We make teaching robots and sell them through dealers to schools, clubs and hobbyists. We need a small walking humanoid with gripping hands, sold as a kit of parts that the customer builds.

1. Volume is 400 kits a year.
2. It has 15 powered axes, all on the standard-size hobby servo our dealers stock: case 40.4 x 20 x 36.7 mm, ear holes 49.5 x 10 mm, 25-tooth shaft, 1 N m and 2.5 A at stall on 6 V.
3. Standing with arms hanging, it is at most 360 mm tall and 320 mm wide, loose leads aside. Ready to run, it weighs at most 2.2 kg.
4. It walks unaided on a flat indoor floor, lifting each foot clear.
5. Each arm swings forward to overhead and lifts sideways at least 120° from hanging. Reach from shoulder to fingertip is at least 200 mm. The hands can meet in front of the chest, at more than one distance.
6. Each hand grips objects up to 45 mm wide, and holds 50 g at full reach.
7. The head turns at least 75° to each side.
8. A charge gives at least four minutes of hard walking. The pack is charged in place, and one switch cuts all drives.
9. It is steered from a wireless gamepad and replays motions loaded from a computer.
10. Learners build it with ordinary hand tools and no soldering. They must be able to see how the joints work.
11. Dealers carry the spares, so there are at most ten kinds of frame part outside the hands, and left and right share them.
12. It is a middle-priced product: cost matters, but a frame that survives classroom falls and rebuilding matters too.

## Design

**Sharing out fifteen axes**

The head takes one axis and the hands two. Twelve are left for four limbs.

| Split | Gains | Loses |
|---|---|---|
| 4 per leg, 2 per arm | hip roll or ankle pitch | the elbow: straight arms 233 mm long, 100 mm off centre, meet only √(233² − 100²) = 210 mm ahead |
| 3 per leg, 3 per arm | hands meet anywhere from 145 to 190 mm ahead of the shoulders' roll axes | a leg with only hip pitch, knee and ankle roll |

I take the second. The leg can still lift a foot. With the centre of mass assumed 180 mm up, the weight must move 13 mm sideways to reach the inner edge of a foot. That is a tilt of about 5°, which the standing leg starts by bending its thigh 25° (63 × (1 − cos 25°) = 5.9 mm lower). At 12° the weight is over the ankle and the free ankle has risen 70 × sin 12° = 15 mm. The ankles have ±30°.

**What the servos must hold**

The mass budget is 1.7 kg. Steel fasteners may bring it near 2.0 kg, so I load the frame with 20 N. The servo gives 1.0 N m at stall; I allow a third of that, 0.33 N m, for steady use.

| Axis | Need | Working |
|---|---|---|
| Knee | 0.8 N m | 20 N × 63 mm × sin 40° |
| Hip pitch | about 0.5 | upper body 14 N × 20 mm, free leg 3 N × 70 mm |
| Ankle roll | 0.44 | 20 N × 22 mm, weight at the foot's inner edge |
| Shoulder pitch and roll | 0.39, perhaps 0.47 with fasteners | load 0.11 + forearm 0.24 + upper arm 0.04 |
| Elbow | about 0.2 | forearm 1.8 N × 55 mm, load 0.5 N × 157 mm |
| Head | friction only | vertical axis |

In these postures all stay under stall, but knees, hips, ankles and shoulders exceed the steady figure. Those postures are for moments only. Walking repeats them, though: with its thigh bent 25° the standing knee carries 20 N × 63 mm × sin 25° = 0.53 N m. Whether the servos stay cool enough over four minutes isn't shown. Their heating over a whole step has to be worked out, and the bend reduced if it is too much. A standing leg must not bend its thigh past about 50°, where the knee would stall.

**One joint, used ten times**

A fork hung on the servo's shaft alone would put 20 N × 26 mm = 0.5 N m of tilt into the output at every step. So hips, knees, ankles, shoulder rolls and elbows are carried on both sides. One cheek of a U bracket is screwed to the servo's disc horn. The other runs on a flanged 3 x 8 x 4 bearing, on a post in the servo holder's back wall. The bearing slides in its seat, with 0.2 mm under its flange, so scatter in the bends does not load the joint sideways.

Shoulder pitch and head do hang on the shaft alone. They see no walking load.

**A frame from six brackets**

Every bracket but the foot carries the horn's own hole pattern: four M3 holes on a 14 mm circle.

- Two U brackets back to back make a thigh: 2 × 31.5 = 63 mm.
- A U, an L and a holder make a shin or an upper arm, 76.7 mm between axes.
- One more U is the chest. A channel 90 mm long is the waist.
- A slanted U at each shoulder sets the arm 30 mm out and 22 mm up. Without the rise, the fingertips would hang 12.5 mm off the floor, and a thigh bent 40° lowers the body by 15 mm. With it they hang 34.5 mm up.

Each foot is 64 x 118 mm, with 72 mm of toe and 46 mm of heel. The toe is longer because two loaded arms held forward move the centre of mass about 35 mm forward.

Moulded brackets would need six tools for 400 kits a year. Printing would tie up machines with 4,800 holders a year. Laser-cut, bent sheet needs no dedicated tools and can be bent back after a fall. Steel of the same thickness weighs nearly three times as much as aluminium.

**Hands that stay parallel**

A pair of plain pivoting jaws would meet a 45 mm object at an angle and tend to push it out. Each finger instead rides on a crank and a pair of guide links, all 31 mm long, so the jaws stay parallel. One servo turns the first crank, which drives the second through teeth one to one. At 63° the gap is 2 × 31 × sin 63° = 55 mm.

At steady torque each jaw presses with 0.33 / (2 × 0.031) = 5.3 N when nearly shut, friction aside. With a friction coefficient of 0.2 the two jaws hold 2.1 N, against 0.5 N for 50 g.

One claw lies flat and the other is turned 90°. The turned one has its servo pointing at the thigh, so that arm rests 5° outward.

**Pieces, materials and processes**

| Piece | Count | Material | Process, and what it asks |
|---|---|---|---|
| Servo holder, U, slanted U, L, waist beam | 12, 9, 2, 8, 1 | aluminium 6061-T4, 2 mm, black anodised | laser and bend, bearing seats in the U cheeks reamed to H7; inside radius 2 mm, which the T4 temper bears and T6 may not |
| Foot | 2 | same | laser cut, countersunk |
| Claw base, wrist angle, guide link, finger plate | 2, 2, 8, 8 | 6061-T4, 2 mm, bare | laser cut, the first two bent; running holes reamed |
| Drive and idler crank | 2, 2 | 6061-T4, 2 mm, bare | milled teeth |
| Pivot bushes | 14 | stainless steel 303 | turned |
| Servo spacers | 8 | aluminium 6061-T6 | turned |
| Controller board | 1 | FR4 | two-layer board, soldered before packing |

The main bought parts are the servos, horns, bearings, posts, fasteners, ties, plugs, battery, regulator, and the gamepad with its receiver.

**Power and leads**

Fifteen stalled servos draw 15 × 2.5 = 37.5 A. The 6 V regulator gives 20 A, and 40 A at peak. It sits inside the waist beam. The two-cell 800 mAh pack is tied behind the chest web, with its charge lead hanging free. The pack feeds the regulator through a 25 A fuse.

The board's main switch turns off the regulator and the logic supply. Each of the sixteen outputs has its own resettable fuse. USB loads the motions.

Leads run outside in free loops, tied at thighs, hips, left arm, beam and board so that the limbs do not pull on the plugs. Ankles, elbows and claws need extension leads.

**Building and repairing it**

The shop presses in the pivot posts and makes up the leads, with plugs and fuse holder on them. The learner then:

1. centres the servos, and builds feet, shins, upper arms, and forearms with their claws as separate groups;
2. screws each empty holder on before its servo covers the fixings;
3. adds servo, horn, U and bearing;
4. screws the head servo to the loose chest, then joins chest, shoulders and legs to the waist beam;
5. ties in regulator and battery, hangs the arms, then fits receiver and board, and plugs in.

The left hip's U goes on its bearing before its holder is mounted, because the right hip then stands in line with that screw. To change a servo in a two-sided joint, the U comes off its horn and bearing and the four ear screws come out. At the hips the pivot screws are out of reach, so the U leaves only the horn and swings aside.

**Check against the brief**

| Need | Verdict |
|---|---|
| 15 axes on the stocked servo | met: head 1 + legs 2 × 3 + arms with claws 2 × 4 = 15 |
| 360 mm tall | met: 321 mm over the receiver and its tie |
| 320 mm wide | met: about 284 mm; the flat claw reaches 154 mm to one side, the other arm 130 mm |
| 2.2 kg | not shown: 1.7 kg budget, perhaps 2.0 kg, too close for an estimate; every part, fastener and lead has to be added up, and a kit weighed |
| Walks, lifting each foot | to be tested; there is no balance sensor, and the servos' heating is open |
| Arm movement | met: 180° forward, 150° of sideways travel; the hands meet 145 to 190 mm ahead of the shoulders' roll axes |
| Reach 200 mm | met: 233 mm |
| Grip 45 mm | met: 55 mm |
| Hold 50 g at full reach | missed as a steady hold: 0.39 to 0.47 N m against 0.33; possible for moments. Before release, the pitch axis of each shoulder needs a lifting spring, which the model below still lacks, to take about 0.2 N m off the servo when the arm is level (0.47 − 0.2 = 0.27 N m). Its anchors and its pull over the 180° of travel have to be worked out: near hanging it must pull little, or the servo would work against it at rest. The roll axis needs none: with the fork swung 90° forward it stands upright, and the arm reaches forward or sideways without loading it |
| Head 75° | met: 90° |
| Four minutes | to be tested: 0.8 Ah × 7.4 V × 0.9 / 60 W = 5.3 min. The 60 W is assumed, and all servos at steady torque take 74 W, plus the regulator's loss; if walking draws over 80 W from the pack, it needs a larger one |
| Charge in place, one switch | met: the charge and balance leads hang free of the tied pack, and the switch turns off the one regulator that feeds all servos |
| Gamepad and stored motions | to be tested: receiver, motion memory and USB are there, and the gamepad comes in the box; the software is still to be written |
| Hand tools, no soldering, joints in view | met: the shop supplies the leads made up |
| Ten kinds of frame part | met: six shapes; the holder is stocked with its post at either end or without one, which makes eight items, none tied to left or right |
| Middle price | not costed; parts and shop work have to be priced for 400 kits |
| Survives falls and rebuilding | to be tested |

Trade-offs, of which I accept all but the second:

- The servos have no brake, so the robot sags when switched off.
- An arm held out sideways bends the shoulder-pitch shaft, which has no second support. This one I can't accept yet: to the 0.39 to 0.47 N m at the roll axis, the arm's weight adds about 3.5 N × 30 mm = 0.1 N m at the horn. That makes 0.5 to 0.6 N m, as much as I keep off the leg joints. The servo maker must confirm that the shaft bears it, or the joint needs a second bearing.
- The jaws are bare metal, so an object gripped off its centre can swing.
- The board and leads are uncovered, which suits teaching but not dust or wet.

design.py (build123d, millimetres) builds the pieces and their assembly, and ends with product, the parts list, where each made piece names the folder of its shop programs. Its other words: bodies: what moves as one, the first standing still; joins: how the copies of a body hold; joints: a tree, each at 0 in the pose drawn; after: joints that move first; loops: pins that close a linkage; couples: gears, screws, belts and cables; cables: drawn only; order: each copy with the way it comes from, and how far; show: about six seconds of the product at work; yearly: how many are made in a year; spec: the ratings, loads, sizes and flows of such a product; drives: what moves each axis; tools: tool points with their payload; balances: it walks, flies, swims or balances. Part 1 of 2:

FILE: design.py
"""15-axis servo humanoid kit with two claws. It faces -y; its right side is -x."""

from collections import defaultdict
from math import acos, atan2, cos, degrees, pi, radians, sin, sqrt, tan

from build123d import *


# Sheet, and the hole pattern that all brackets share (that of a 25T disc horn)
T = 2
BEND_R = 2
CORNER = T + BEND_R  # a bend ends this far from the outer face
STRAP = 25  # width of the U and L brackets
PATTERN_R = 7
CENTRE_HOLE = 8  # in a cheek it is the H7 seat of an F693ZZ bearing
M3_HOLE = 3.2
M4_HOLE = 4.4
CROSS = [(PATTERN_R, 0), (0, PATTERN_R), (-PATTERN_R, 0), (0, -PATTERN_R)]

# Standard servo; heights from the underside of its ears
SERVO_L = 40.4
SERVO_W = 20
SERVO_UP = 10
SERVO_DOWN = 26.7
SERVO_OFF = 10.1  # output axis from the middle of the case
SERVO_STEP = (5, 2)  # the lid is lower over the motor
SERVO_SEAMS = (-2.5, -20)
EARS_L = 54.5
EAR_T = 2.5
EAR_X = 24.75
EAR_Y = 5
EAR_HOLES = [(x - SERVO_OFF, y) for x in (-EAR_X, EAR_X) for y in (-EAR_Y, EAR_Y)]
COLLAR_D = 13
COLLAR_TOP = 11.6
LEAD_Z = -22.7
GROMMET = (2, 6.5, 3.5)
SPLINE_TEETH = 25  # 25T servo spline
SPLINE_D = 5.9
SPLINE_ROOT = 5.45
SPLINE_TOP = 15.4
SPLINE_PLAY = 0.04
CASE_SCREW = (3.8, 3.2, 1.4)  # its recess, its head, and how deep the recess is

# Stock 25T disc horn
HORN_D = 20
HORN_T = 3
HORN_HUB = 9
HORN_H = 5.8
HORN_DEEP = 3.3
HORN_TOP = SPLINE_TOP + HORN_H - HORN_DEEP
EDGE = 0.3

# Flanged bearing F693ZZ, and the self-clinching post in the holder's wall that it is screwed to
BEARING_W = 4
BEARING_FLANGE = (9.5, 0.9)
BEARING_RINGS = (4.4, 6.8)  # the shields lie between these
BEARING_FLOAT = 0.2  # under its flange: the horn locates the U, and the bearing slides in its seat as the bends scatter
PIVOT_POST = (4.2, 3)  # across, which is also its hole in the wall, and long

# U brackets
U_HALF = 26  # half the inside width
U_OUT = U_HALF + T
U_REACH = 31.5  # axis from the back of the web
U_TIE_HOLE = 21  # in the web, from its middle
U_CHEEK_HOLE = 19  # from the axis
SLANT_OUT = 30
SLANT_UP = 22
SLANT = 45
SLANT_KNEE_R = 18

# L bracket: its patterns, from the outer faces
L_LONG = 25
L_SHORT = 17

# Servo holder, 58 x 37 x 25.5; y is counted from the middle of the joint
HOLDER_L = 58
HOLDER_W = 37
HOLDER_H = 25.5
HOLDER_GAP = 41  # between the tabs; also the length of the wall
HOLDER_END_Y = -17  # where the base's two ends begin
HOLDER_END_HOLES = (-2.5, -12.5)
AXIS_H = 15
WALL_Y = -(U_OUT + BEARING_FLOAT + BEARING_FLANGE[1] - BEARING_W - PIVOT_POST[1] + T)
TAB_Y = U_HALF - HORN_TOP
RELIEF = 2
ROUND = 3
SQUARE_NUT = (7, 2.2)  # DIN 562 M4

# Waist beam
BEAM_L = 90
BEAM_H = 29
BEAM_D = 45
BEAM_ROUND = 5
BEAM_ACCESS = 20  # lets a driver reach the chest's screws
LEG_X = 35

# Foot; y is counted from the ankle, the toe is at -y
FOOT_W = 64
FOOT_TOE = 72
FOOT_HEEL = 46
FOOT_ROUND = 10
FOOT_OPENING = 16
FOOT_OPENINGS = [(x, y) for x in (-13, 13) for y in (-54, -28)]
FOOT_SCREWS = [(s * (SERVO_OFF + x), y) for s in (-1, 1) for x, y in ((PATTERN_R, 0), (0, PATTERN_R))]
FOOT_HOLE = 3.4
SUNK_HEAD = (5.5, 1.65, 6.3)  # ISO 7046 M3: across, high, and its cone at the top face
FOOT_SINK = SUNK_HEAD[2] + 0.2

# Claw: y runs from the wrist to the fingertips, z from the underside of the base toward the cranks
MODULE = 1.75
TEETH = 17
PRESSURE = 20
BACKLASH = 0.3  # the centres may close by 0.45 before the teeth bind; spacers, servo, horn and post stray 0.4 in all
ROOT_R = MODULE * (TEETH / 2 - 1.25)
GEAR_X = 14.9
GEAR_Y = 26.5
GUIDE_X = 5.25
GUIDE_Y = 47.5
CRANK = 31
CRANK_W = 8.5
CRANK_FILLET = 1.1
LINK_W = 3.5
LINK_EYE = 7.5
FINGER_W = 9.5
FINGER_SHANK = 5
FINGER_TIP = (-1.5, 27.5)  # its screw, from the guide's pin
FINGER_PAD = (23.5, 33)  # the jaw's face begins and ends
CLAW_OPEN = 63  # crank angle at a gap of 55
WRIST_W = 20
WRIST_R = 12
WRIST_SCREWS = [(-5, 7.5), (5, 7.5)]
ANGLE_L = 12.5
BASE_SIDE = [(WRIST_W / 2, 8), (21, 21), (21, 31), (8.5, 52.5)]
BASE_ARM = (54, 18)  # its end, and its width
BASE_WINDOW = (45.5, 9)
BASE_KEYHOLE = 11
BASE_HOLES = [(15, 4), (40, 8)]  # y, diameter
SPACER = (6, 10)
SPACER_FOOT = (4.35, 1.8)  # spigot in a reamed hole of the base
SPACER_PILOT = (4.25, 2.4)  # spigot in the servo's ear: it sets the gears' centres, and stops the nut from crushing the ear
SPACER_EDGE = 0.2
SPACER_SEATS = [(GEAR_X - x, GEAR_Y + y) for x, y in EAR_HOLES]
CRANK_Z = HORN_TOP - EAR_T - SPACER[1]
FLOAT = 0.15  # end play of a plate, each side; two sheets may be 0.2 over
PIVOT_HOLE = 5
BUSH_NECK = 4.95
BUSH_D = 7
BUSH_BORE = 3.1
BUSH_L = CRANK_Z + FLOAT
WASHER = (7, 3.2, 0.5)

# Battery, regulator, receiver and their ties
BATTERY = (55, 14, 27)
PAD_T = 1  # foam between the pack and the chest
PAD_W = 30
CUSHION_T = 2  # foam over the pack's back, against the shoulders' Ls; with the pad it takes up a tenth of swelling
REGULATOR = (52, 24, 13)
RECEIVER = (47, 10, 12.5)  # its face
RECEIVER_BODY = (42, 26)
RECEIVER_R = 5
RECEIVER_NOSE = 33  # ahead of the neck
LAMP_D = 3
LAMP_X = 4.5
LAMP_Z = 4.5
TIE_W = 2.5
TIE_T = 1
TIE_HEAD = (5, 4.7, 3.6)
TIE_TAIL = 12  # left on the tie that only bundles leads
BUNDLE_D = 9
LIMB_LEADS = 7.5  # from the middle of a cheek to the leads that are tied to it
WIRE = 1.3
POWER_WIRE = 3  # 14 AWG
HEAD_TIE = 17  # ahead of the neck
BALANCE_PLUG = (10, 4, 8)  # JST XH, 3 ways
CHARGE_PLUG = (7, 3.5, 9)  # JST RCY, 2 ways
PACK_PLUG = (15.6, 8.2, 10)  # XT60
PACK_NOSE = (13.4, 6, 7.5)
PACK_PITCH = 7.2
PACK_SOCKET_L = 16
FUSE_HOLDER = (20, 9, 10)  # in line, for a mini blade fuse
FUSE_CAP = (16, 11, 11)
EXTENSION = (4, 10.4, 18)  # shroud of an extension lead's pins
EXTENSION_DEEP = 8

# Controller board
BOARD = (96, 42, 1.6)
BOARD_DROP = 3  # its middle lies under that of its posts
BOARD_ROUND = 2
POST_M = 3  # hexagon standoff
POST_L = 8
POST_AF = 5.5
POST_DEPTH = 4
PITCH = 2.54  # pin headers
PIN = 0.64
PIN_HOLE = 1
PIN_OUT = 6
PIN_TAIL = 3
PLUG_H = 14
PLUG_GRIP = 0.02  # its spring contacts on the pins
OUTPUTS = [(side * (11.5 + 3.7 * k), -5.5) for side in (1, -1) for k in range(8)]
RECEIVER_PORT = (-28.5, 17.5)
RECEIVER_WAYS = 7
RECEIVER_KEY = 1  # this way has no pin, and is shut in the plug
INLET = (0, -13)
INLET_PITCH = 6.35
INLET_HOLE = 1.3
TERMINAL = (12.7, 12.5, 21.5)
TERMINAL_FRONT = 8  # from its pins
TERMINAL_MOUTH = 6.5
MAIN_SWITCH = (30, 18.3)  # its lever stands out over the top edge
SWITCH_PORT = (33, 11)  # JST XH, 2 ways, for the regulator's switch lead
SWITCH_HEADER = (7.4, 5.75, 7)
SWITCH_PLUG = (5.7, 4, 7.8)
SWITCH_FLOOR = 2
SWITCH_PITCH = 2.5

# Where the axes lie when it stands straight
SHANK = U_REACH + L_LONG + 2 * SERVO_OFF  # knee to ankle, and roll to elbow
ANKLE_Z = T + AXIS_H
KNEE_Z = ANKLE_Z + SHANK
HIP_Z = KNEE_Z + 2 * U_REACH
BEAM_Z = HIP_Z + AXIS_H
DECK_Z = BEAM_Z + BEAM_H
TORSO_Y = 2 * SERVO_OFF
FRONT_Y = TORSO_Y - U_REACH
NECK_Z = DECK_Z + 2 * U_OUT
SHOULDER_X = LEG_X - L_SHORT + T - WALL_Y
SHOULDER_Z = DECK_Z + L_LONG + 2 * SERVO_OFF
ARM_X = SHOULDER_X + U_HALF + SLANT_OUT
ROLL_Z = SHOULDER_Z + SLANT_UP
ELBOW_Z = ROLL_Z - SHANK
WRIST_Z = ELBOW_Z - 2 * SERVO_OFF - L_LONG
BOARD_HOLES = [(x, BOARD_DROP + y) for x in (-SHOULDER_X, SHOULDER_X) for y in (-SERVO_OFF, SERVO_OFF)]
BOARD_TIE_HOLES = [(x, BOARD_DROP) for x in (-SHOULDER_X, SHOULDER_X)]
BOARD_Z = SHOULDER_Z - SERVO_OFF - PATTERN_R - BOARD_DROP

POSE = {"head": 0,
        "right hip": -24, "right knee": -24, "right ankle": 0, "left hip": 27, "left knee": 27, "left ankle": -4,
        "right shoulder": 25, "right roll": 29, "right elbow": 35, "right claw": 59,
        "left shoulder": 149, "left roll": 21, "left elbow": 73, "left claw": 57}
# The thigh's web meets the tail of the hip's servo at 50 degrees back, so the hip's 120 degrees lie off centre
RANGE = {"head": (-90, 90), "hip": (-45, 75), "knee": (-70, 70), "ankle": (-30, 30),
         "shoulder": (0, 180), "roll": (0, 150), "elbow": (-90, 90), "claw": (0, CLAW_OPEN)}
# The left claw's servo points at the thigh. That arm's horn is set so far outward: it rests there, 7 clear of the leg, and its 150 degrees begin there
REST = {"left roll": 5}

X, Y, Z = Vector(1, 0, 0), Vector(0, 1, 0), Vector(0, 0, 1)
UPRIGHT = (Align.CENTER, Align.CENTER, Align.MIN)
FROM_EDGE = (Align.CENTER, Align.MIN)


def polar(r, angle):
    return r * cos(radians(angle)), r * sin(radians(angle))


def tangent(point, centre, r):
    """Where a line from the point touches the circle, passing it on the right."""
    way = point - centre
    return centre + Vector(polar(r, degrees(atan2(way.Y, way.X) + acos(r / way.length))))


def pattern(centre=CENTRE_HOLE, turn=0):
    """The kit's hole pattern."""
    with BuildSketch() as holes:
        Circle(centre / 2)
        with PolarLocations(PATTERN_R, 4, turn):
            Circle(M3_HOLE / 2)
    return holes.sketch


def channel(y0, y1, rise0, rise1):
    """Section of a sheet that lies on z = 0 from y0 to y1, with either end bent up by its rise."""
    with BuildSketch() as section:
        for inset, mode in ((0, Mode.ADD), (T, Mode.SUBTRACT)):
            a, b = y0 + (inset if rise0 else -CORNER * 2), y1 - (inset if rise1 else -CORNER * 2)
            with Locations(((a + b) / 2, inset)):
                RectangleRounded(b - a, 200, CORNER - inset, align=FROM_EDGE, mode=mode)
        middle = (y0 + y1) / 2
        left, right = rise0 or CORNER, rise1 or CORNER
        steps = [(y1, right), (middle, right), (middle, left), (y0, left)] if left != right else [(y1, right), (y0, left)]
        Polygon((y0, 0), (y1, 0), *steps, align=None, mode=Mode.INTERSECT)
    return Plane.YZ * section.sketch


def tongue(reach):
    """A strap from the bend to a round end about a hole pattern."""
    with BuildSketch() as strap:
        Rectangle(STRAP, reach, align=FROM_EDGE)
        with Locations((0, reach)):
            Circle(STRAP / 2)
    return strap.sketch


# ---------------------------------------------------------------- frame

def make_servo_holder():
    end, gap = HOLDER_L / 2, HOLDER_GAP / 2
    with BuildPart() as holder:
        extrude(channel(WALL_Y, TAB_Y, HOLDER_H, HOLDER_H), amount=end, both=True)
        with BuildSketch() as plan:
            with Locations((0, WALL_Y)):
                Rectangle(HOLDER_GAP, HOLDER_W, align=FROM_EDGE)
            with Locations((0, HOLDER_END_Y)):
                RectangleRounded(HOLDER_L, HOLDER_W, ROUND, align=FROM_EDGE)
            with Locations((0, TAB_Y - CORNER)):
                Rectangle(HOLDER_GAP, HOLDER_W, align=FROM_EDGE, mode=Mode.SUBTRACT)
            with Locations(*[(s * (gap - RELIEF / 2), TAB_Y - CORNER) for s in (-1, 1)]):
                SlotOverall(2 * RELIEF, RELIEF, rotation=90, mode=Mode.SUBTRACT)
        extrude(amount=HOLDER_H, mode=Mode.INTERSECT)
        fillet(holder.edges().filter_by(Axis.Y).group_by(Axis.Z)[-1], ROUND)
        with BuildSketch() as lip:  # the base runs on between the tabs
            with Locations((0, 0)):
                Rectangle(HOLDER_GAP - 2 * RELIEF, WALL_Y + HOLDER_W, align=FROM_EDGE)
            fillet(lip.vertices().group_by(Axis.Y)[-1], ROUND)
        extrude(amount=T)
        with BuildSketch():
            with Locations((-SERVO_OFF, 0), (SERVO_OFF, 0), (0, -SERVO_OFF)):
                add(pattern())
            with Locations(*[(x, y) for x in (-EAR_X, EAR_X) for y in HOLDER_END_HOLES]):
                Circle(M4_HOLE / 2)
        extrude(amount=T, mode=Mode.SUBTRACT)
        with BuildSketch(Plane.XZ.offset(-WALL_Y - T)):  # either pattern of the wall takes the pivot post
            with Locations((-SERVO_OFF, AXIS_H), (SERVO_OFF, AXIS_H)):
                add(pattern(PIVOT_POST[0]))
        extrude(amount=T, mode=Mode.SUBTRACT)
        with BuildSketch(Plane.XZ.offset(-TAB_Y)):  # standard servo ears, 49.5 x 10
            with Locations((0, AXIS_H)):
                with GridLocations(2 * EAR_X, 2 * EAR_Y, 2, 2):
                    Circle(M4_HOLE / 2)
        extrude(amount=T, mode=Mode.SUBTRACT)
    return holder.part


def fork(cheek, height):
    """A U with that outline on both cheeks."""
    with BuildPart() as u:
        extrude(channel(-U_OUT, U_OUT, height, height), amount=2 * STRAP, both=True)
        extrude(Plane.XZ * cheek, amount=U_OUT, both=True, mode=Mode.INTERSECT)
        with BuildSketch():
            add(pattern())
            with Locations((0, -U_TIE_HOLE), (0, U_TIE_HOLE)):
                Circle(M3_HOLE / 2)
        extrude(amount=T, mode=Mode.SUBTRACT)
    return u.part


def make_u_bracket():
    with BuildSketch() as cheek:
        add(tongue(U_REACH))
        with Locations((0, U_REACH)):
            add(pattern(), mode=Mode.SUBTRACT)
        with Locations((0, U_REACH - U_CHEEK_HOLE)):
            Circle(M3_HOLE / 2, mode=Mode.SUBTRACT)
    return fork(cheek.sketch, U_REACH + STRAP)


def make_slanted_u_bracket():
    half, eye = STRAP / 2, Vector(SLANT_UP, SLANT_OUT)
    root = Vector(half, CORNER + T)
    near, far = tangent(root, eye, half), eye + Vector(polar(half, 90 + SLANT))
    knee = Vector(-half, far.Y - (far.X + half) * tan(radians(SLANT)))
    with BuildSketch() as cheek:
        Polygon((-half, 0), (half, 0), root, near, far, knee, align=None)
        fillet(cheek.vertices().sort_by_distance(knee)[0], SLANT_KNEE_R)
        with Locations(eye):
            Circle(half)
            add(pattern(turn=SLANT), mode=Mode.SUBTRACT)
        with Locations(eye - Vector(polar(U_CHEEK_HOLE, SLANT))):
            Circle(M3_HOLE / 2, mode=Mode.SUBTRACT)
    return fork(cheek.sketch, SLANT_OUT + STRAP)


def make_l_bracket():
    with BuildPart() as bracket:
        extrude(channel(0, L_SHORT + STRAP, L_LONG + STRAP, 0), amount=STRAP, both=True)
        for plane, reach in ((Plane.XY, L_SHORT), (Plane.XZ, L_LONG)):
            with BuildSketch(plane):
                add(tongue(reach))
            extrude(amount=2 * STRAP, both=True, mode=Mode.INTERSECT)
            with BuildSketch(plane):
                with Locations((0, reach)):
                    add(pattern())
            extrude(amount=T, both=True, mode=Mode.SUBTRACT)
    return bracket.part


def make_waist_beam():
    """The web lies on z = 0; the flange at +y is the deck."""
    half = BEAM_H / 2
    with BuildPart() as beam:
        extrude(channel(-half, half, BEAM_D, BEAM_D), amount=BEAM_L / 2, both=True)
        fillet(beam.edges().filter_by(Axis.Y).group_by(Axis.Z)[-1], BEAM_ROUND)
        with BuildSketch():
            with GridLocations(LEG_X, 0, 3, 1):
                add(pattern())
        extrude(amount=T, mode=Mode.SUBTRACT)
        with BuildSketch(Plane.XZ):
            with Locations((0, U_REACH)):
                with GridLocations(LEG_X, 0, 3, 1):
                    add(pattern())
        extrude(amount=half, both=True, mode=Mode.SUBTRACT)
        with BuildSketch(Plane.XZ):
            with Locations((0, U_REACH)):
                Circle(BEAM_ACCESS / 2)
        extrude(amount=half, mode=Mode.SUBTRACT)
    return beam.part


def make_foot():
    with BuildPart() as foot:
        with BuildSketch():
            with Locations((0, -FOOT_TOE)):
                RectangleRounded(FOOT_W, FOOT_TOE + FOOT_HEEL, FOOT_ROUND, align=FROM_EDGE)
            with Locations(*FOOT_OPENINGS):
                Circle(FOOT_OPENING / 2, mode=Mode.SUBTRACT)
        extrude(amount=T)
        with Locations(*[Location((x, -y, 0), (180, 0, 0)) for x, y in FOOT_SCREWS]):
            CounterSinkHole(FOOT_HOLE / 2, FOOT_SINK / 2, counter_sink_angle=90)
    return foot.part


# ---------------------------------------------------------------- claw

def wrist_plate(plan, length):
    """A plate of that outline with half of the wrist's round flange bent up at y = 0."""
    with BuildPart() as plate:
        extrude(channel(0, 2 * CORNER, WRIST_R, 0), amount=WRIST_W / 2, both=True)
        with BuildSketch(Plane.XZ):
            Circle(WRIST_R)
            with Locations((0, PATTERN_R)):
                Circle(M3_HOLE / 2, mode=Mode.SUBTRACT)
        extrude(amount=length, both=True, mode=Mode.INTERSECT)
        extrude(plan, amount=T, dir=Z)
        with Locations(*WRIST_SCREWS):
            Hole(M3_HOLE / 2)
    return plate.part


def make_claw_base():
    side = [(WRIST_W / 2, CORNER), *BASE_SIDE]
    with BuildSketch() as plan:
        Polygon(*side, *[(-x, y) for x, y in reversed(side)], align=None)
        fillet(plan.vertices().filter_by_position(Axis.Y, CORNER + 1, 100), ROUND)
        with Locations((BASE_ARM[0] / 2, GEAR_Y)):
            RectangleRounded(*BASE_ARM, ROUND)
        with Locations((GEAR_X, GEAR_Y)):
            Circle(BASE_KEYHOLE / 2, mode=Mode.SUBTRACT)
            RectangleRounded(BASE_WINDOW[0] - GEAR_X, BASE_WINDOW[1], 1, align=(Align.MIN, Align.CENTER), mode=Mode.SUBTRACT)
        with Locations(*SPACER_SEATS):
            Circle(M4_HOLE / 2, mode=Mode.SUBTRACT)
        with Locations((-GEAR_X, GEAR_Y)):
            Circle(BUSH_BORE / 2, mode=Mode.SUBTRACT)
        with Locations((-GUIDE_X, GUIDE_Y), (GUIDE_X, GUIDE_Y)):
            Circle(PIVOT_HOLE / 2, mode=Mode.SUBTRACT)
        for y, d in BASE_HOLES:
            with Locations((0, y)):
                Circle(d / 2, mode=Mode.SUBTRACT)
    return wrist_plate(plan.sketch, GUIDE_Y)


def make_wrist_angle():
    with BuildSketch() as plan:
        with Locations((0, CORNER)):
            Rectangle(WRIST_W, ANGLE_L - CORNER, align=FROM_EDGE)
        fillet(plan.vertices().group_by(Axis.Y)[-1], ROUND)
    return wrist_plate(plan.sketch, ANGLE_L)


def toothed_disc(first, count):
    """A disc with count involute teeth, the first at that angle."""
    pitch_r, step = MODULE * TEETH / 2, 360 / TEETH
    base_r, tip_r = pitch_r * cos(radians(PRESSURE)), pitch_r + MODULE

    def involute(r):
        return tan(acos(base_r / r)) - acos(base_r / r)

    def flank(at, way):
        half = pi / (2 * TEETH) - BACKLASH / (4 * pitch_r) + involute(pitch_r)
        return [polar(r, at + way * degrees(half - involute(r))) for r in (base_r, pitch_r + MODULE / 6, tip_r)]

    last = first + (count - 1) * step
    with BuildSketch() as disc:
        with BuildLine():
            for at in (first + k * step for k in range(count)):
                ThreePointArc(*flank(at, -1))
                Line(flank(at, -1)[2], flank(at, 1)[2])
                ThreePointArc(*flank(at, 1))
                if at < last - 1:
                    ThreePointArc(flank(at, 1)[0], polar(ROOT_R, at + step / 2), flank(at + step, -1)[0])
            for at, way in ((first, -1), (last, 1)):
                RadiusArc(flank(at, way)[0], polar(ROOT_R, at + way * step * 0.6), way * MODULE * 0.8)
            ThreePointArc(polar(ROOT_R, last + step * 0.6), polar(ROOT_R, (first + last) / 2 + 180), polar(ROOT_R, first - step * 0.6))
        make_face()
    return disc.sketch


def crank(first, count, centre):
    """A toothed crank with its arm along y."""
    with BuildPart() as part:
        with BuildSketch() as plan:
            add(toothed_disc(first, count))
            SlotCenterPoint((0, CRANK / 2), (0, CRANK), CRANK_W)
            fillet([v for v in plan.vertices() if abs(abs(v.X) - CRANK_W / 2) < 0.01 and 0 < v.Y < ROOT_R], CRANK_FILLET)
        extrude(amount=T)
        Hole(centre / 2)
        with Locations((0, -PATTERN_R), (0, PATTERN_R), (0, CRANK)):
            Hole(M3_HOLE / 2)
    return part.part


def make_drive_crank():
    return crank(180 - 2 * 360 / TEETH, 7, CENTRE_HOLE)


def make_idler_crank():
    return crank(-4.5 * 360 / TEETH, 8, PIVOT_HOLE)


def make_guide_link():
    with BuildPart() as link:
        with BuildSketch() as plan:
            Rectangle(LINK_W, CRANK, align=FROM_EDGE)
            with Locations((0, 0), (0, CRANK)):
                Circle(LINK_EYE / 2)
            fillet([v for v in plan.vertices() if abs(abs(v.X) - LINK_W / 2) < 0.01], ROUND)
        extrude(amount=T)
        with Locations((0, 0), (0, CRANK)):
            Hole(M3_HOLE / 2)
    return link.part


FINGER_HEEL = (GEAR_X - GUIDE_X, GEAR_Y - GUIDE_Y)  # the crank's pin, from the guide's


def make_finger_plate():
    """About the guide's pin; the jaw faces -x."""
    half, (pad, tip) = FINGER_SHANK / 2, FINGER_PAD
    with BuildPart() as finger:
        with BuildSketch() as plan:
            Polygon((-half, 0), (half, 0), (half, FINGER_TIP[1] + half), (-half / 2, tip), (-GUIDE_X, tip), (-GUIDE_X, pad), (-half, pad - half), align=None)
            fillet(plan.vertices().filter_by_position(Axis.Y, 1, tip + 1), 1)
            SlotCenterPoint(Vector(FINGER_HEEL) / 2, FINGER_HEEL, FINGER_W)
        extrude(amount=T)
        with Locations((0, 0), FINGER_HEEL):
            Hole(PIVOT_HOLE / 2)
        with Locations(FINGER_TIP):
            Hole(M3_HOLE / 2)
    return finger.part


def bush(neck):
    """It stands on its shoulder; a plate turns on its neck."""
    with BuildPart() as part:
        Cylinder(BUSH_D / 2, BUSH_L - neck, align=UPRIGHT)
        Cylinder(BUSH_NECK / 2, BUSH_L, align=UPRIGHT)
        chamfer(part.edges().filter_by(GeomType.CIRCLE).sort_by(Axis.Z)[-1], EDGE)
        Hole(BUSH_BORE / 2)
    return part.part


POST_NECK = T + 2 * FLOAT
FINGER_NECK = 2 * T + 2 * FLOAT


def make_post_bush():
    return bush(POST_NECK)


def make_finger_bush():
    return bush(FINGER_NECK)


def make_spacer():
    """Its shoulder stands on the servo's ear at z = 0."""
    with BuildPart() as spacer:
        Cylinder(SPACER[0] / 2, SPACER[1], align=UPRIGHT)
        for (d, length), z in ((SPACER_PILOT, -SPACER_PILOT[1]), (SPACER_FOOT, SPACER[1])):
            with Locations((0, 0, z)):
                Cylinder(d / 2, length, align=UPRIGHT)
        rims = spacer.edges().filter_by(GeomType.CIRCLE).sort_by(Axis.Z)
        chamfer([rims[0], rims[-1]], SPACER_EDGE)
        Hole(BUSH_BORE / 2)
    return spacer.part


# ---------------------------------------------------------------- controller

def header_pins(rows, key=None):
    return [(0, (k - (rows - 1) / 2) * PITCH) for k in range(rows) if k != key]


def make_controller_board():
    with BuildPart() as board:
        with BuildSketch():
            RectangleRounded(BOARD[0], BOARD[1], BOARD_ROUND)
            with Locations(*BOARD_HOLES, *BOARD_TIE_HOLES):
                Circle(M3_HOLE / 2, mode=Mode.SUBTRACT)
            with Locations(*OUTPUTS):
                with Locations(*header_pins(3)):
                    Circle(PIN_HOLE / 2, mode=Mode.SUBTRACT)
            with Locations(Location(RECEIVER_PORT, 90)):
                with Locations(*header_pins(RECEIVER_WAYS)):
                    Circle(PIN_HOLE / 2, mode=Mode.SUBTRACT)
            with Locations(INLET):
                with GridLocations(INLET_PITCH, 0, 2, 1):
                    Circle(INLET_HOLE / 2, mode=Mode.SUBTRACT)
            with Locations(SWITCH_PORT):
                with GridLocations(SWITCH_PITCH, 0, 2, 1):
                    Circle(PIN_HOLE / 2, mode=Mode.SUBTRACT)
        extrude(amount=BOARD[2])
    return board.part


# ---------------------------------------------------------------- bought parts

def make_servo_case():
    with BuildPart() as case:
        with BuildSketch(Plane.XY.offset(-SERVO_DOWN)):
            with Locations((-SERVO_OFF, 0)):
                RectangleRounded(SERVO_L, SERVO_W, 1.5)
        extrude(amount=SERVO_DOWN + SERVO_UP)
        with Locations((-SERVO_OFF - SERVO_L / 2, 0, SERVO_UP)):
            Box(2 * SERVO_STEP[0], SERVO_W, 2 * SERVO_STEP[1], mode=Mode.SUBTRACT)
        for z in SERVO_SEAMS:  # between lid, middle and floor
            with BuildSketch(Plane.XY.offset(z)):
                with Locations((-SERVO_OFF, 0)):
                    Rectangle(SERVO_L + 1, SERVO_W + 1)
                    RectangleRounded(SERVO_L - 0.5, SERVO_W - 0.5, 1.25, mode=Mode.SUBTRACT)
            extrude(amount=0.3, mode=Mode.SUBTRACT)
        with BuildSketch():
            with Locations((-SERVO_OFF, 0)):
                RectangleRounded(EARS_L, SERVO_W - 1, 2)
            with Locations(*EAR_HOLES):
                Circle(M4_HOLE / 2, mode=Mode.SUBTRACT)
        extrude(amount=EAR_T)
        with BuildSketch(Plane.XZ):  # a rib on each ear
            with Locations((-SERVO_OFF, EAR_T)):
                Trapezoid(EARS_L - 1, 2, 18, align=FROM_EDGE)
        extrude(amount=0.75, both=True)
        with BuildSketch(Plane.XY.offset(SERVO_UP)):  # covers of the output gear and its neighbour
            Circle(COLLAR_D / 2)
            with Locations((-8, 0)):
                Circle(5)
        extrude(amount=COLLAR_TOP - SERVO_UP)
        with Locations((0, 0, COLLAR_TOP)):
            Hole(SPLINE_D / 2 + 0.05, 4)
        with Locations((SERVO_L / 2 - SERVO_OFF, 0, LEAD_Z)):
            Box(2 * GROMMET[0], *GROMMET[1:])
        with Locations((-SERVO_OFF, 0, -SERVO_DOWN)):  # the four case screws, in their recesses
            with GridLocations(SERVO_L - 5.5, SERVO_W - 5.5, 2, 2):
                Cylinder(CASE_SCREW[0] / 2, CASE_SCREW[2], align=UPRIGHT, mode=Mode.SUBTRACT)
                with Locations((0, 0, EDGE)):
                    Cylinder(CASE_SCREW[1] / 2, CASE_SCREW[2], align=UPRIGHT)
                    for turn in (0, 90):
                        Box(CASE_SCREW[1] * 0.6, 0.5, CASE_SCREW[2] / 2, rotation=(0, 0, turn), align=UPRIGHT, mode=Mode.SUBTRACT)
    return case.part


def spline(play=0):
    """Corners of the 25T spline."""
    return [polar((SPLINE_ROOT if k % 2 else SPLINE_D) / 2 + play / 2, k * 180 / SPLINE_TEETH) for k in range(2 * SPLINE_TEETH)]


def make_servo_output():
    with BuildPart() as output:
        with Locations((0, 0, COLLAR_TOP - 4)):
            Cylinder(SPLINE_D / 2, 4, align=UPRIGHT)
        with BuildSketch(Plane.XY.offset(COLLAR_TOP)):
            Polygon(*spline(), align=None)
        extrude(amount=SPLINE_TOP - COLLAR_TOP)
        with Locations((0, 0, SPLINE_TOP)):
            Hole(3 / 2, 6)  # M3
    return output.part


def make_horn():
    """Its face lies on z = 0, the hub points down. The socket is splined to its floor, which seats on the shaft's end."""
    with BuildPart() as horn:
        with BuildSketch(Plane.XZ):
            Polygon((M3_HOLE / 2, 0), (M3_HOLE / 2, -HORN_H), (HORN_HUB / 2, -HORN_H), (HORN_HUB / 2, -HORN_T), (HORN_D / 2, -HORN_T), (HORN_D / 2, 0), align=None)
        revolve(axis=Axis.Z)
        rims = horn.edges().filter_by(GeomType.CIRCLE)
        chamfer([e for e in rims if e.radius > HORN_HUB or (e.radius > HORN_HUB / 2 - EDGE and e.center().Z < -HORN_T - EDGE)], EDGE)
        with BuildSketch(Plane.XY.offset(-HORN_H)):
            Polygon(*spline(SPLINE_PLAY), align=None)
        extrude(amount=HORN_DEEP, mode=Mode.SUBTRACT)
        with Locations(*CROSS):
            Hole(3 / 2)  # M3
    return horn.part


def ring(outside, bore, height):
    with BuildPart() as part:
        Cylinder(outside / 2, height, align=UPRIGHT)
        Hole(bore / 2)
    return part.part


def make_bearing_inner():
    return ring(BEARING_RINGS[0], 3, BEARING_W)


def make_bearing_outer():
    with BuildPart() as outer:
        Cylinder(CENTRE_HOLE / 2, BEARING_W, align=UPRIGHT)
        with Locations((0, 0, BEARING_W - BEARING_FLANGE[1])):
            Cylinder(BEARING_FLANGE[0] / 2, BEARING_FLANGE[1], align=UPRIGHT)
        with Locations((0, 0, 0), (0, 0, BEARING_W)):
            Cylinder(BEARING_RINGS[1] / 2, 2 * EDGE, mode=Mode.SUBTRACT)
        Hole(BEARING_RINGS[0] / 2 + 0.03)
    return outer.part


def make_pivot_post():
    return ring(PIVOT_POST[0], 3, PIVOT_POST[1])


def make_washer():
    return ring(*WASHER)


def cross_recess(across):
    with BuildSketch() as recess:
        Rectangle(across, across / 4)
        Rectangle(across / 4, across)
    return recess.sketch


def make_screw(d, length):
    """ISO 7045 pan head."""
    head, high = {3: (5.6, 2.4), 4: (8, 3.1)}[d]
    with BuildPart() as screw:
        with BuildSketch(Plane.XZ):
            with BuildLine():
                Polyline((head * 0.29, high), (0, high), (0, -length), (d * 0.39, -length), (d / 2, d * 0.12 - length), (d / 2, 0), (head / 2, 0), (head / 2, high * 0.45))
                RadiusArc((head / 2, high * 0.45), (head * 0.29, high), -head * 0.4)
            make_face()
        revolve(axis=Axis.Z)
        extrude(Pos(0, 0, high) * cross_recess(head * 0.52), amount=-high * 0.6, mode=Mode.SUBTRACT)
    return screw.part


def make_neck_screw():
    """ISO 7380 M3x5, for a key of 2."""
    with BuildPart() as screw:
        with BuildSketch(Plane.XZ):
            with BuildLine():
                Polyline((1.2, 1.65), (0, 1.65), (0, -5), (1.15, -5), (1.5, -4.65), (1.5, 0), (2.85, 0), (2.85, 0.25))
                RadiusArc((2.85, 0.25), (1.2, 1.65), -3)
            make_face()
        revolve(axis=Axis.Z)
        with BuildSketch(Plane.XY.offset(1.65)):
            RegularPolygon(2 / 2, 6, major_radius=False)
        extrude(amount=-1.1, mode=Mode.SUBTRACT)
    return screw.part


def make_foot_screw():
    """ISO 7046 M3x6; its head lies just under the sole."""
    across, high, cone = SUNK_HEAD
    with BuildPart() as screw:
        with BuildSketch(Plane.XZ):
            Polygon((0, 0), (0, -6), (1.5, -6), (1.5, -high), (across / 2, (across - cone) / 2), (across / 2, 0), align=None)
        revolve(axis=Axis.Z)
        extrude(cross_recess(2.8), amount=-1, mode=Mode.SUBTRACT)
    return screw.part


def make_nut(d, high, collar=0):
    """A hexagon with its flats across y."""
    flats = {3: 5.5, 4: 7}[d]
    with BuildPart() as nut:
        with BuildSketch():
            RegularPolygon(flats / 2, 6, major_radius=False)
        extrude(amount=high)
        if collar:
            Cylinder(flats / 2 - 0.2, high + collar, align=UPRIGHT)
        Hole(d / 2)
    return nut.part


def make_square_nut():
    with BuildPart() as nut:
        Box(SQUARE_NUT[0], SQUARE_NUT[0], SQUARE_NUT[1], align=UPRIGHT)
        Hole(4 / 2)  # M4
    return nut.part


def make_board_post():
    with BuildPart() as standoff:
        Cylinder(0.59 * POST_AF, POST_L, align=UPRIGHT)
        chamfer(standoff.edges().filter_by(GeomType.CIRCLE), 0.08 * POST_AF)  # turned ends, which cut the hexagon's corners
        with BuildSketch():
            RegularPolygon(POST_AF / 2, 6, major_radius=False, rotation=30)
        extrude(amount=POST_L, mode=Mode.INTERSECT)
        with Locations((0, 0, 0), (0, 0, POST_L - POST_DEPTH)):
            Cylinder(POST_M / 2, POST_DEPTH, align=UPRIGHT, mode=Mode.SUBTRACT)
    return standoff.part


def make_battery():
    with BuildPart() as pack:
        Box(*BATTERY)
        fillet(pack.edges(), 1.5)
    return pack.part


def make_battery_pad():
    with BuildPart() as pad:
        Box(PAD_W, PAD_T, BATTERY[2])
    return pad.part


def make_battery_cushion():
    with BuildPart() as cushion:
        Box(BATTERY[0] - 2, CUSHION_T, BATTERY[2] - 2)
    return cushion.part


def make_regulator():
    with BuildPart() as unit:
        Box(*REGULATOR)
        fillet(unit.edges().filter_by(Axis.X), 1.5)
    return unit.part


def make_receiver():
    """Its face is at y = 0, its underside at z = 0."""
    with BuildPart() as case:
        for width, depth in ((RECEIVER[0], RECEIVER[1]), (RECEIVER_BODY[0], RECEIVER[1] + RECEIVER_BODY[1])):
            with BuildSketch(Plane.XZ):
                RectangleRounded(width, RECEIVER[2], RECEIVER_R, align=FROM_EDGE)
            extrude(amount=-depth)
        fillet(case.faces().sort_by(Axis.Y)[0].edges(), 1)
        with BuildSketch(Plane.XZ):
            with Locations((-LAMP_X, LAMP_Z), (LAMP_X, LAMP_Z)):
                Circle(LAMP_D / 2)
        extrude(amount=-LAMP_D, mode=Mode.SUBTRACT)
    return case.part


def make_lamp():
    with BuildPart() as lamp:
        Cylinder(LAMP_D / 2, LAMP_D + 1, align=UPRIGHT)
        fillet(lamp.edges().sort_by(Axis.Z)[-1], 1)
    return lamp.part


def tie(loop, head, tail=TIE_HEAD[2]):
    """A cable tie drawn tight round that outline, with its head there."""
    with BuildPart() as strap:
        with BuildSketch():
            add(loop)
            offset(amount=TIE_T)
            add(loop, mode=Mode.SUBTRACT)
        extrude(amount=TIE_W / 2, both=True)
        with Locations(head):
            Box(TIE_HEAD[0], TIE_HEAD[2], TIE_HEAD[1], align=(Align.CENTER, Align.MIN, Align.CENTER))
            Box(TIE_T, TIE_HEAD[2] + tail, TIE_W, align=(Align.CENTER, Align.MIN, Align.CENTER))
    return strap.part


def web_tie(height, depth):
    """Round a load and the web before it, through two holes of the web; y runs back from the web's face."""
    with BuildSketch() as loop:
        Rectangle(height, T + depth, align=FROM_EDGE)
        fillet(loop.vertices().group_by(Axis.Y)[-1], 1.5)
    return tie(loop.sketch, (0, T + depth))


def make_battery_tie():
    return web_tie(BATTERY[2], PAD_T + BATTERY[1] + CUSHION_T)


def make_regulator_tie():
    return web_tie(REGULATOR[2], REGULATOR[1])


def round_tie(tail):
    with BuildSketch() as loop:
        Circle(BUNDLE_D / 2)
    return tie(loop.sketch, (0, BUNDLE_D / 2), tail)


def make_lead_tie():
    return round_tie(TIE_TAIL)


def make_frame_tie():
    """Through a hole near an edge, and round the leads that pass that edge."""
    return round_tie(TIE_T)


def bearing_point(hole):
    """How far from a hole's middle a taut tie bears on its wall."""
    return sqrt(hole ** 2 - TIE_W ** 2) / 2


def make_limb_tie():
    """Through the hole in a U's cheek, which is its origin, over two flat leads on the cheek's outer face, and round its edge."""
    root, half = bearing_point(M3_HOLE), 3 * WIRE / 2
    with BuildSketch() as loop:
        Polygon((-T / 2, root), (T / 2, root), (T / 2 + 2 * WIRE, LIMB_LEADS - half), (T / 2 + 2 * WIRE, LIMB_LEADS + half), (T / 2, STRAP / 2), (-T / 2, STRAP / 2), align=None)
    return tie(loop.sketch, (0, STRAP / 2), TIE_T)


def make_head_tie():
    """Round the receiver and the servo under it; y runs up from between them."""
    half, low = RECEIVER_BODY[0] / 2 - RECEIVER_R, -SERVO_DOWN - SERVO_UP
    corner = Vector(SERVO_W / 2, low)
    touch = tangent(corner, Vector(half, RECEIVER_R), RECEIVER_R)
    with BuildSketch() as loop:
        RectangleRounded(RECEIVER_BODY[0], RECEIVER[2], RECEIVER_R, align=FROM_EDGE)
        Polygon((-corner.X, low), corner, touch, (-touch.X, touch.Y), align=None)
    return tie(loop.sketch, (0, RECEIVER[2]))


def make_header(rows, key=None):
    """Pin header, 2.54 pitch; the board's top is z = 0."""
    with BuildPart() as header:
        Box(PITCH, rows * PITCH, PITCH, align=UPRIGHT)
        with Locations(*[(x, y, -PIN_TAIL) for x, y in header_pins(rows, key)]):
            Box(PIN, PIN, PIN_TAIL + PITCH + PIN_OUT, align=UPRIGHT)
    return header.part


def make_terminal():
    """Screw terminal, two ways at 6.35; the wires enter from -y."""
    with BuildPart() as terminal:
        with Locations((0, TERMINAL[1] / 2 - TERMINAL_FRONT)):
            Box(*TERMINAL, align=UPRIGHT)
        chamfer(terminal.edges().filter_by(Axis.X).group_by(Axis.Z)[-1], 2)
        with GridLocations(INLET_PITCH, 0, 2, 1):
            with Locations((0, 0, -PIN_TAIL)):
                Cylinder(0.55, PIN_TAIL, align=UPRIGHT)
            with Locations((0, TERMINAL[1] / 2 - TERMINAL_FRONT, TERMINAL[2])):
                Cylinder(2.3, 3, mode=Mode.SUBTRACT)
                Box(4.4, 0.8, 4.6, mode=Mode.SUBTRACT)
            with Locations((0, -TERMINAL_FRONT, TERMINAL_MOUTH)):
                Box(4, 1, 4.5, mode=Mode.SUBTRACT)
    return terminal.part


def switch_nose(grip=0):
    """Section of a JST XH plug, which two ribs key."""
    with BuildSketch() as nose:
        Rectangle(SWITCH_PLUG[0] + grip, SWITCH_PLUG[1] + grip)
        with Locations((0, SWITCH_PLUG[1] / 2)):
            with GridLocations(SWITCH_PLUG[0] - 2, 0, 2, 1):
                Rectangle(0.8, SWITCH_HEADER[1] - SWITCH_PLUG[1])
    return nose.sketch


def make_switch_header():
    with BuildPart() as header:
        Box(*SWITCH_HEADER, align=UPRIGHT)
        extrude(Pos(0, 0, SWITCH_FLOOR) * switch_nose(), amount=SWITCH_HEADER[2], mode=Mode.SUBTRACT)
        with Locations((0, 0, -PIN_TAIL)):
            with GridLocations(SWITCH_PITCH, 0, 2, 1):
                Box(PIN, PIN, PIN_TAIL, align=UPRIGHT)
    return header.part


def make_switch_plug():
    with BuildPart() as plug:
        extrude(switch_nose(PLUG_GRIP), amount=SWITCH_PLUG[2])
    return plug.part


def make_extension_socket():
    """The plug's face lies at z = 0, and the lead leaves by the far end."""
    with BuildPart() as socket:
        with Locations((0, 0, EXTENSION_DEEP - EXTENSION[2])):
            Box(*EXTENSION, align=UPRIGHT)
        with BuildSketch():
            Rectangle(PITCH + 0.1, 3 * PITCH + 0.3)
        extrude(amount=EXTENSION_DEEP, mode=Mode.SUBTRACT)
        with Locations(*header_pins(3)):
            Box(PIN, PIN, PIN_OUT, align=UPRIGHT)
    return socket.part


def make_fuse_holder():
    """Its lead runs along x; the cap over the fuse pulls off upward."""
    with BuildPart() as holder:
        for (length, width, height), z in ((FUSE_HOLDER, -FUSE_HOLDER[2] / 2), (FUSE_CAP, FUSE_HOLDER[2] / 2 - 1)):
            with BuildSketch(Plane.XY.offset(z)):
                RectangleRounded(length, width, 1.5)
            extrude(amount=height)
    return holder.part


def make_lead_plug(size):
    """A plug on the end of a loose lead, which enters it at z = 0."""
    with BuildPart() as plug:
        Box(*size, align=UPRIGHT)
        with Locations(*[(s * (size[0] / 2 - 1.5), size[1] / 2, 0) for s in (-1, 1)]):  # its keys
            Box(0.8, 1.2, size[2], align=UPRIGHT)
        with Locations((0, 0, size[2])):
            with GridLocations(PITCH, 0, round(size[0] / PITCH) - 1, 1):
                Box(1, 1, size[2], mode=Mode.SUBTRACT)
    return plug.part


def pack_nose(grip=0):
    """Section of an XT60's nose, which two bevels key: minus lies on their side, plus on the flat one."""
    with BuildSketch() as nose:
        Rectangle(PACK_NOSE[0] + grip, PACK_NOSE[1] + grip)
        chamfer(nose.vertices().group_by(Axis.X)[0], 2)
    return nose.sketch


def make_pack_socket():
    """Its mouth is at z = 0."""
    with BuildPart() as socket:
        with BuildSketch():
            RectangleRounded(PACK_PLUG[0], PACK_PLUG[1], 0.8)
        extrude(amount=-PACK_SOCKET_L)
        extrude(pack_nose(), amount=-PACK_NOSE[2] - 0.5, mode=Mode.SUBTRACT)
    return socket.part


def make_pack_plug():
    with BuildPart() as plug:
        with BuildSketch():
            RectangleRounded(PACK_PLUG[0], PACK_PLUG[1], 0.8)
        extrude(amount=PACK_PLUG[2])
        extrude(pack_nose(PLUG_GRIP), amount=-PACK_NOSE[2])
    return plug.part


def make_plug(rows, key=None):
    """Plug at 2.54 pitch. A servo's may go on either way round without harm, as its plus is in the middle."""
    with BuildPart() as plug:
        Box(PITCH, rows * PITCH + 0.2, PLUG_H, align=UPRIGHT)
        chamfer(plug.edges().filter_by(Axis.Z).group_by(Axis.X)[-1], 0.6)
        with Locations(*header_pins(rows, key)):
            Box(PIN - PLUG_GRIP, PIN - PLUG_GRIP, PIN_OUT + 1, align=UPRIGHT, mode=Mode.SUBTRACT)
    return plug.part


# ---------------------------------------------------------------- skeleton

SIDES = {"right": -1, "left": 1}


def frame(origin, x, z):
    return Location(Plane(origin, x_dir=x, z_dir=z))


def spot(place, point):
    return (place * Pos(point)).position


def heading(place, way):
    return spot(place, way) - place.position


def centres(s):
    """The middle of each joint of one side."""
    return {"hip": Vector(s * LEG_X, 0, HIP_Z), "knee": Vector(s * LEG_X, 0, KNEE_Z), "ankle": Vector(s * LEG_X, 0, ANKLE_Z),
            "shoulder": Vector(s * SHOULDER_X, TORSO_Y, SHOULDER_Z), "roll": Vector(s * ARM_X, TORSO_Y, ROLL_Z),
            "elbow": Vector(s * ARM_X, TORSO_Y, ELBOW_Z)}


# The right claw lies flat, the left one is turned by 90 degrees
CLAW = {"right": frame((-ARM_X, TORSO_Y, WRIST_Z), -X, -Y), "left": frame((ARM_X, TORSO_Y, WRIST_Z), -Y, X)}
NECK = Vector(0, TORSO_Y, NECK_Z + U_HALF)
CROWN_Z = NECK_Z + HORN_TOP + SERVO_DOWN

HINGES = {"head": ("torso", "head", NECK, Z, POSE["head"], RANGE["head"])}  # on, moves, at, axis, angle, range
for side, s in SIDES.items():
    for joint, on, moves, axis in (("hip", "torso", "thigh", -X), ("knee", "thigh", "shin", X), ("ankle", "shin", "foot", Y * s),
                                   ("shoulder", "torso", "fork", -X), ("roll", "fork", "arm", Y * -s), ("elbow", "arm", "forearm", Y * s)):
        HINGES[f"{side} {joint}"] = (on if on == "torso" else f"{side} {on}", f"{side} {moves}", centres(s)[joint], axis, POSE[f"{side} {joint}"],
                                     [end + REST.get(f"{side} {joint}", 0) for end in RANGE[joint]])
    for joint, on, moves, x, y, way in (("claw", "forearm", "drive crank", GEAR_X, GEAR_Y, -1), ("idler", "forearm", "idler crank", -GEAR_X, GEAR_Y, 1),
                                        ("drive guide", "forearm", "drive guide", GUIDE_X, GUIDE_Y, -1), ("idler guide", "forearm", "idler guide", -GUIDE_X, GUIDE_Y, 1),
                                        ("drive knuckle", "drive crank", "drive finger", GEAR_X, GEAR_Y + CRANK, 1),
                                        ("idler knuckle", "idler crank", "idler finger", -GEAR_X, GEAR_Y + CRANK, -1)):
        HINGES[f"{side} {joint}"] = (f"{side} {on}", f"{side} {moves}", spot(CLAW[side], (x, y, CRANK_Z)), heading(CLAW[side], Z * way), POSE[f"{side} claw"], RANGE["claw"])

POSED = {"torso": Location()}
for on, moves, at, axis, angle, _ in HINGES.values():
    POSED[moves] = POSED[on] * Pos(at) * Location((0, 0, 0), axis, angle) * Pos(-at)
CROUCH = min(spot(POSED[f"{side} foot"], (s * (LEG_X + SERVO_OFF) + x, 0, 0)).Z for side, s in SIDES.items() for x in (-FOOT_W / 2, FOOT_W / 2))
POSED = {body: Pos(0, 0, -CROUCH) * move for body, move in POSED.items()}

# ---------------------------------------------------------------- putting it together

PLACES = defaultdict(list)
BODIES = {body: [] for body in POSED}
JOINS, SERVOS, COUPLES, LOOPS = [], {}, [], []
HOSTS = {}  # the copies that leads are tied to
FLIP = Rot(180, 0, 0)
EAR_WAYS = ((EAR_HOLES[:2], SERVO_DOWN), (EAR_HOLES[2:], 7))  # how far nuts come along the case: the lead's grommet stands behind the second pair


def put(piece, body, place):
    """Adds a copy, placed as in the standing robot, and gives its name."""
    PLACES[piece].append(POSED[body] * place)
    BODIES[body].append(f"{piece}-{len(PLACES[piece])}")
    return BODIES[body][-1]


def step(copies, body, way, travel):
    return [{"put": copies, "from": heading(POSED[body], way), "travel": travel}]


def fit(piece, body, places, travel=20, way=Z):
    """Copies that come in along their own axis."""
    return step([put(piece, body, place) for place in places], body, heading(places[0], way), travel)


def last(piece):
    return f"{piece}-{len(PLACES[piece])}"


def bolts(body, face, spots=CROSS, grip=2 * T, screw="Screw M3x8", nut="Nut M3", turn=0, travel=5):
    """Screws with their heads on that face, then their nuts."""
    heads = [face * Pos(x, y) for x, y in spots]
    return (fit(screw, body, heads, int(screw.rpartition("x")[2]) + 2)
            + fit(nut, body, [head * Pos(0, 0, -grip) * FLIP * Rot(0, 0, turn) for head in heads], travel))


def group(name, steps):
    return [{"group": name, "steps": steps}]


class Joint:
    """A servo in its holder. Its frame has z along the output and x toward the lead's end of the case."""

    def __init__(self, name, centre, output, tail, base, body):
        self.name, self.body, self.centre, self.output, self.tail, self.base = name, body, centre, output, tail, base
        self.frame = frame(centre, -tail, output)
        self.holder = frame(centre + tail * SERVO_OFF + base * AXIS_H, output.cross(-base), -base)
        self.servo = self.frame * Pos(0, 0, TAB_Y)
        self.wall = self.frame * Pos(0, 0, WALL_Y) * FLIP
        self.far_pattern = frame(centre + tail * 2 * SERVO_OFF + base * (AXIS_H - T), output, -base)

    def l_bracket(self):
        """The L whose long leg lies on the back of the holder, and whose short leg crosses the servo's tail."""
        corner = self.centre + self.tail * (2 * SERVO_OFF + L_LONG) + self.base * L_SHORT
        return frame(corner, self.base.cross(self.tail), -self.tail)

    def build_holder(self):
        """The pivot post is pressed into the wall from inside; it stands out as the bearing's seat."""
        steps = [{"put": [put("Servo holder", self.body, self.holder)]}]
        steps += fit("Pivot post", self.body, [self.wall * Pos(0, 0, -T)], 6, -Z)
        JOINS.append([last("Pivot post"), last("Servo holder"), "press"])
        return steps

    def mount(self, way=None, face=None):
        """The empty holder is screwed on from inside, where the driver has room before the servo comes."""
        return step([f"@{self.name} holder"], self.body, way or -self.base, 30) + bolts(self.body, face or self.far_pattern)

    def fit_ears(self):
        """No spanner has room between the servo's tail and an L: those two nuts are square, and the case keeps them from turning"""
        return [part for (ear, travel), nut in zip(EAR_WAYS, ("Square nut M4", "Nut M4"))
                for part in bolts(self.body, self.servo * Pos(0, 0, EAR_T), ear, EAR_T + T, "Screw M4x8", nut, 90, travel)]

    def fit_servo(self, turning, clock):
        steps = fit_servo(self.name, self.body, self.servo, turning, clock, -self.base, 30)
        return steps + self.fit_ears() + fit_horn(turning, self.servo, clock)

    def fit_bearing(self, turning):
        seat = self.wall * Pos(0, 0, PIVOT_POST[1] - T)
        rings = [put("Bearing inner ring", self.body, seat), put("Bearing outer ring", turning, seat)]
        return step(rings, self.body, -self.output, 8) + fit("Screw M3x8", self.body, [seat * Pos(0, 0, BEARING_W)], 10)

    def close(self, turning, clock):
        """One cheek of the U goes onto the horn, the other onto the bearing."""
        return fit_horn_screws(turning, self.servo, clock) + self.fit_bearing(turning)


def clocked(servo, clock):
    return frame(servo.position, clock, heading(servo, Z))


def fit_servo(name, body, servo, turning, clock, way, travel):
    SERVOS[name] = ([put("Servo case", body, servo), put("Servo output", turning, clocked(servo, clock))], body, servo)
    return step(SERVOS[name][0], body, way, travel)


def fit_horn(turning, servo, clock):
    return fit("Horn", turning, [clocked(servo, clock) * Pos(0, 0, HORN_TOP)], 10)


def fit_horn_screws(turning, servo, clock, spots=CROSS):
    face = clocked(servo, clock) * Pos(0, 0, HORN_TOP)
    return fit("Screw M3x5", turning, [face * Pos(x, y, T) for x, y in spots], 8) + fit("Screw M3x6", turning, [face], 10)


def u_place(centre, axis, to_web):
    return frame(centre + to_web * U_REACH, to_web.cross(axis), -to_web)

def shank(joint, lower_axis, turning, clock):
    """Shin or upper arm: a U, an L, and the holder with its servo. Gives what is built aside, and the steps."""
    body, corner = joint.body, joint.l_bracket()
    steps = [{"put": [put("U bracket", body, u_place(joint.centre - Z * SHANK, lower_axis, Z))]}]
    steps += fit("L bracket", body, [corner]) + bolts(body, corner * Pos(0, L_SHORT, T))
    return group(f"{joint.name} holder", joint.build_holder()), steps + joint.mount() + joint.fit_servo(turning, clock)


def leg(side, s):
    """Gives the steps that build the leg's parts, and those that hang them under the beam."""
    at = centres(s)
    thigh, shin, foot = (f"{side} {part}" for part in ("thigh", "shin", "foot"))
    hip = Joint(f"{side} hip", at["hip"], X * s, Y, Z, "torso")
    knee = Joint(f"{side} knee", at["knee"], X * s, -Z, -Y, shin)
    ankle = Joint(f"{side} ankle", at["ankle"], -Y, X * s, -Z, foot)

    sole = Pos(s * (LEG_X + SERVO_OFF), 0, 0)
    built = group(f"{side} ankle holder", ankle.build_holder())
    steps = [{"put": [put("Foot", foot, sole)]}] + step([f"@{side} ankle holder"], foot, Z, 30)
    steps += fit("Foot screw", foot, [sole * Pos(x, -y, (FOOT_SINK - SUNK_HEAD[2]) / 2) * FLIP for x, y in FOOT_SCREWS], 8)
    steps += fit("Nut M3", foot, [sole * Pos(x, -y, 2 * T) for x, y in FOOT_SCREWS], 5)
    built += group(foot, steps + ankle.fit_servo(shin, Z))

    lower, upper = put("U bracket", thigh, u_place(at["knee"], X, Z)), put("U bracket", thigh, u_place(at["hip"], X, -Z))
    HOSTS[thigh] = upper
    holder = hip.build_holder()
    HOSTS[f"{side} hip"] = last("Servo holder")
    if side == "right":
        built += group(f"{side} hip holder", holder)
        hung = hip.mount() + hip.fit_servo(thigh, Z) + step([upper], thigh, -Z, 45) + hip.close(thigh, Z)
    else:
        # The right hip now stands on this pivot screw's line, so the U is hung on its bearing first.
        built += group(f"{side} hip holder", holder + step([upper], thigh, -Z, 45) + hip.fit_bearing(thigh))
        built += group(f"{side} hip servo", fit_servo(hip.name, "torso", hip.servo, thigh, Z, -Z, 30) + fit_horn(thigh, hip.servo, Z))
        hung = hip.mount() + [{"put": [f"@{side} hip servo"], "from": -Z, "travel": 30, "aside": {upper: -Y * U_REACH}}]
        hung += hip.fit_ears() + fit_horn_screws(thigh, hip.servo, Z)
    hung += step([lower], thigh, -Z, 20) + bolts(thigh, Pos(at["knee"] + Z * (U_REACH - T)) * FLIP)

    knee_holder, steps = shank(knee, Y, thigh, Z)
    built += knee_holder + group(shin, steps + step([f"@{foot}"], shin, -Z, 40) + ankle.close(shin, Z))
    return built, hung + step([f"@{shin}"], thigh, -Z, 45) + knee.close(thigh, Z)


def claw(side):
    base, forearm, drive = CLAW[side], f"{side} forearm", f"{side} drive crank"
    servo = base * Pos(GEAR_X, GEAR_Y, CRANK_Z - HORN_TOP) * Rot(0, 0, 180)
    along, up = heading(base, Y), heading(base, Z)
    steps = [{"put": [put("Claw base", forearm, base)]}]
    steps += fit("Wrist angle", forearm, [base * Rot(0, 180, 0)]) + bolts(forearm, base * Pos(0, 0, T), WRIST_SCREWS)
    steps += fit("Spacer", forearm, [servo * Pos(x, y, EAR_T) for x, y in EAR_HOLES], 12, -Z)
    steps += fit_servo(f"{side} claw", forearm, servo, drive, along, -up, 20)
    screws, nuts = bolts(forearm, servo * Pos(0, 0, EAR_T + SPACER[1] + T), EAR_HOLES, WASHER[2] + EAR_T + SPACER[1] + T, "Screw M3x20", turn=90, travel=7)
    steps += [screws, *(fit("Washer", forearm, [servo * Pos(x, y) * FLIP for x, y in ear], travel)[0] for ear, travel in EAR_WAYS), nuts]
    steps += fit_horn(drive, servo, along)
    post = base * Pos(-GEAR_X, GEAR_Y, T)
    steps += fit("Post bush", forearm, [post], 8)
    cranks = []
    for name, way in (("drive", 1), ("idler", -1)):
        arm, guide, finger = (f"{side} {name} {part}" for part in ("crank", "guide", "finger"))
        root, pin, knuckle = (base * Pos(way * x, y) for x, y in ((GUIDE_X, GUIDE_Y), (GUIDE_X, GUIDE_Y + CRANK), (GEAR_X, GEAR_Y + CRANK)))
        low = CRANK_Z - FLOAT - 2 * T
        steps += fit("Post bush", guide, [root * Pos(0, 0, CRANK_Z) * FLIP], 8, -Z)
        steps += fit("Guide link", guide, [root * Pos(0, 0, -FLOAT - T)], 8, -Z)
        steps += fit("Finger bush", guide, [pin * Pos(0, 0, -FLOAT)], 8)
        for z in (low, low + T):
            steps += step([put("Finger plate", finger, pin * (Pos(0, 0, z) if way > 0 else Pos(0, 0, z + T) * Rot(0, 180, 0)))], finger, up, 10)
        steps += bolts(finger, pin * Pos(0, 0, low + 2 * T), [(way * FINGER_TIP[0], FINGER_TIP[1])], turn=90)
        steps += fit("Guide link", guide, [root * Pos(0, 0, CRANK_Z)], 8)
        steps += bolts(guide, root * Pos(0, 0, CRANK_Z + T), [(0, 0), (0, CRANK)], BUSH_L + 2 * T, "Screw M3x14", "Lock nut M3", 90)
        steps += fit("Finger bush", arm, [knuckle * Pos(0, 0, -FLOAT)], 8, -Z)
        steps += fit(f"{name.title()} crank", arm, [base * Pos(way * GEAR_X, GEAR_Y, CRANK_Z)], 8)
        cranks.insert(0, last(f"{name.title()} crank"))
        steps += bolts(arm, knuckle * Pos(0, 0, CRANK_Z + T), [(0, 0)], BUSH_L + T, "Screw M3x14", "Lock nut M3", 90)
        LOOPS.append({"between": [finger, guide], "at": spot(POSED[guide] * pin, (0, 0, low + T)), "axis": heading(POSED[guide], up)})
    steps += fit_horn_screws(drive, servo, along, CROSS[::2])
    steps += fit("Washer", forearm, [post * Pos(0, 0, BUSH_L)], 5)
    steps += bolts(forearm, post * Pos(0, 0, BUSH_L + WASHER[2]), [(0, 0)], WASHER[2] + BUSH_L + T, "Screw M3x14", "Lock nut M3")
    COUPLES.append({"follows": f"{side} idler", "drive": f"{side} claw", "ratio": 1, "between": cranks})
    return steps
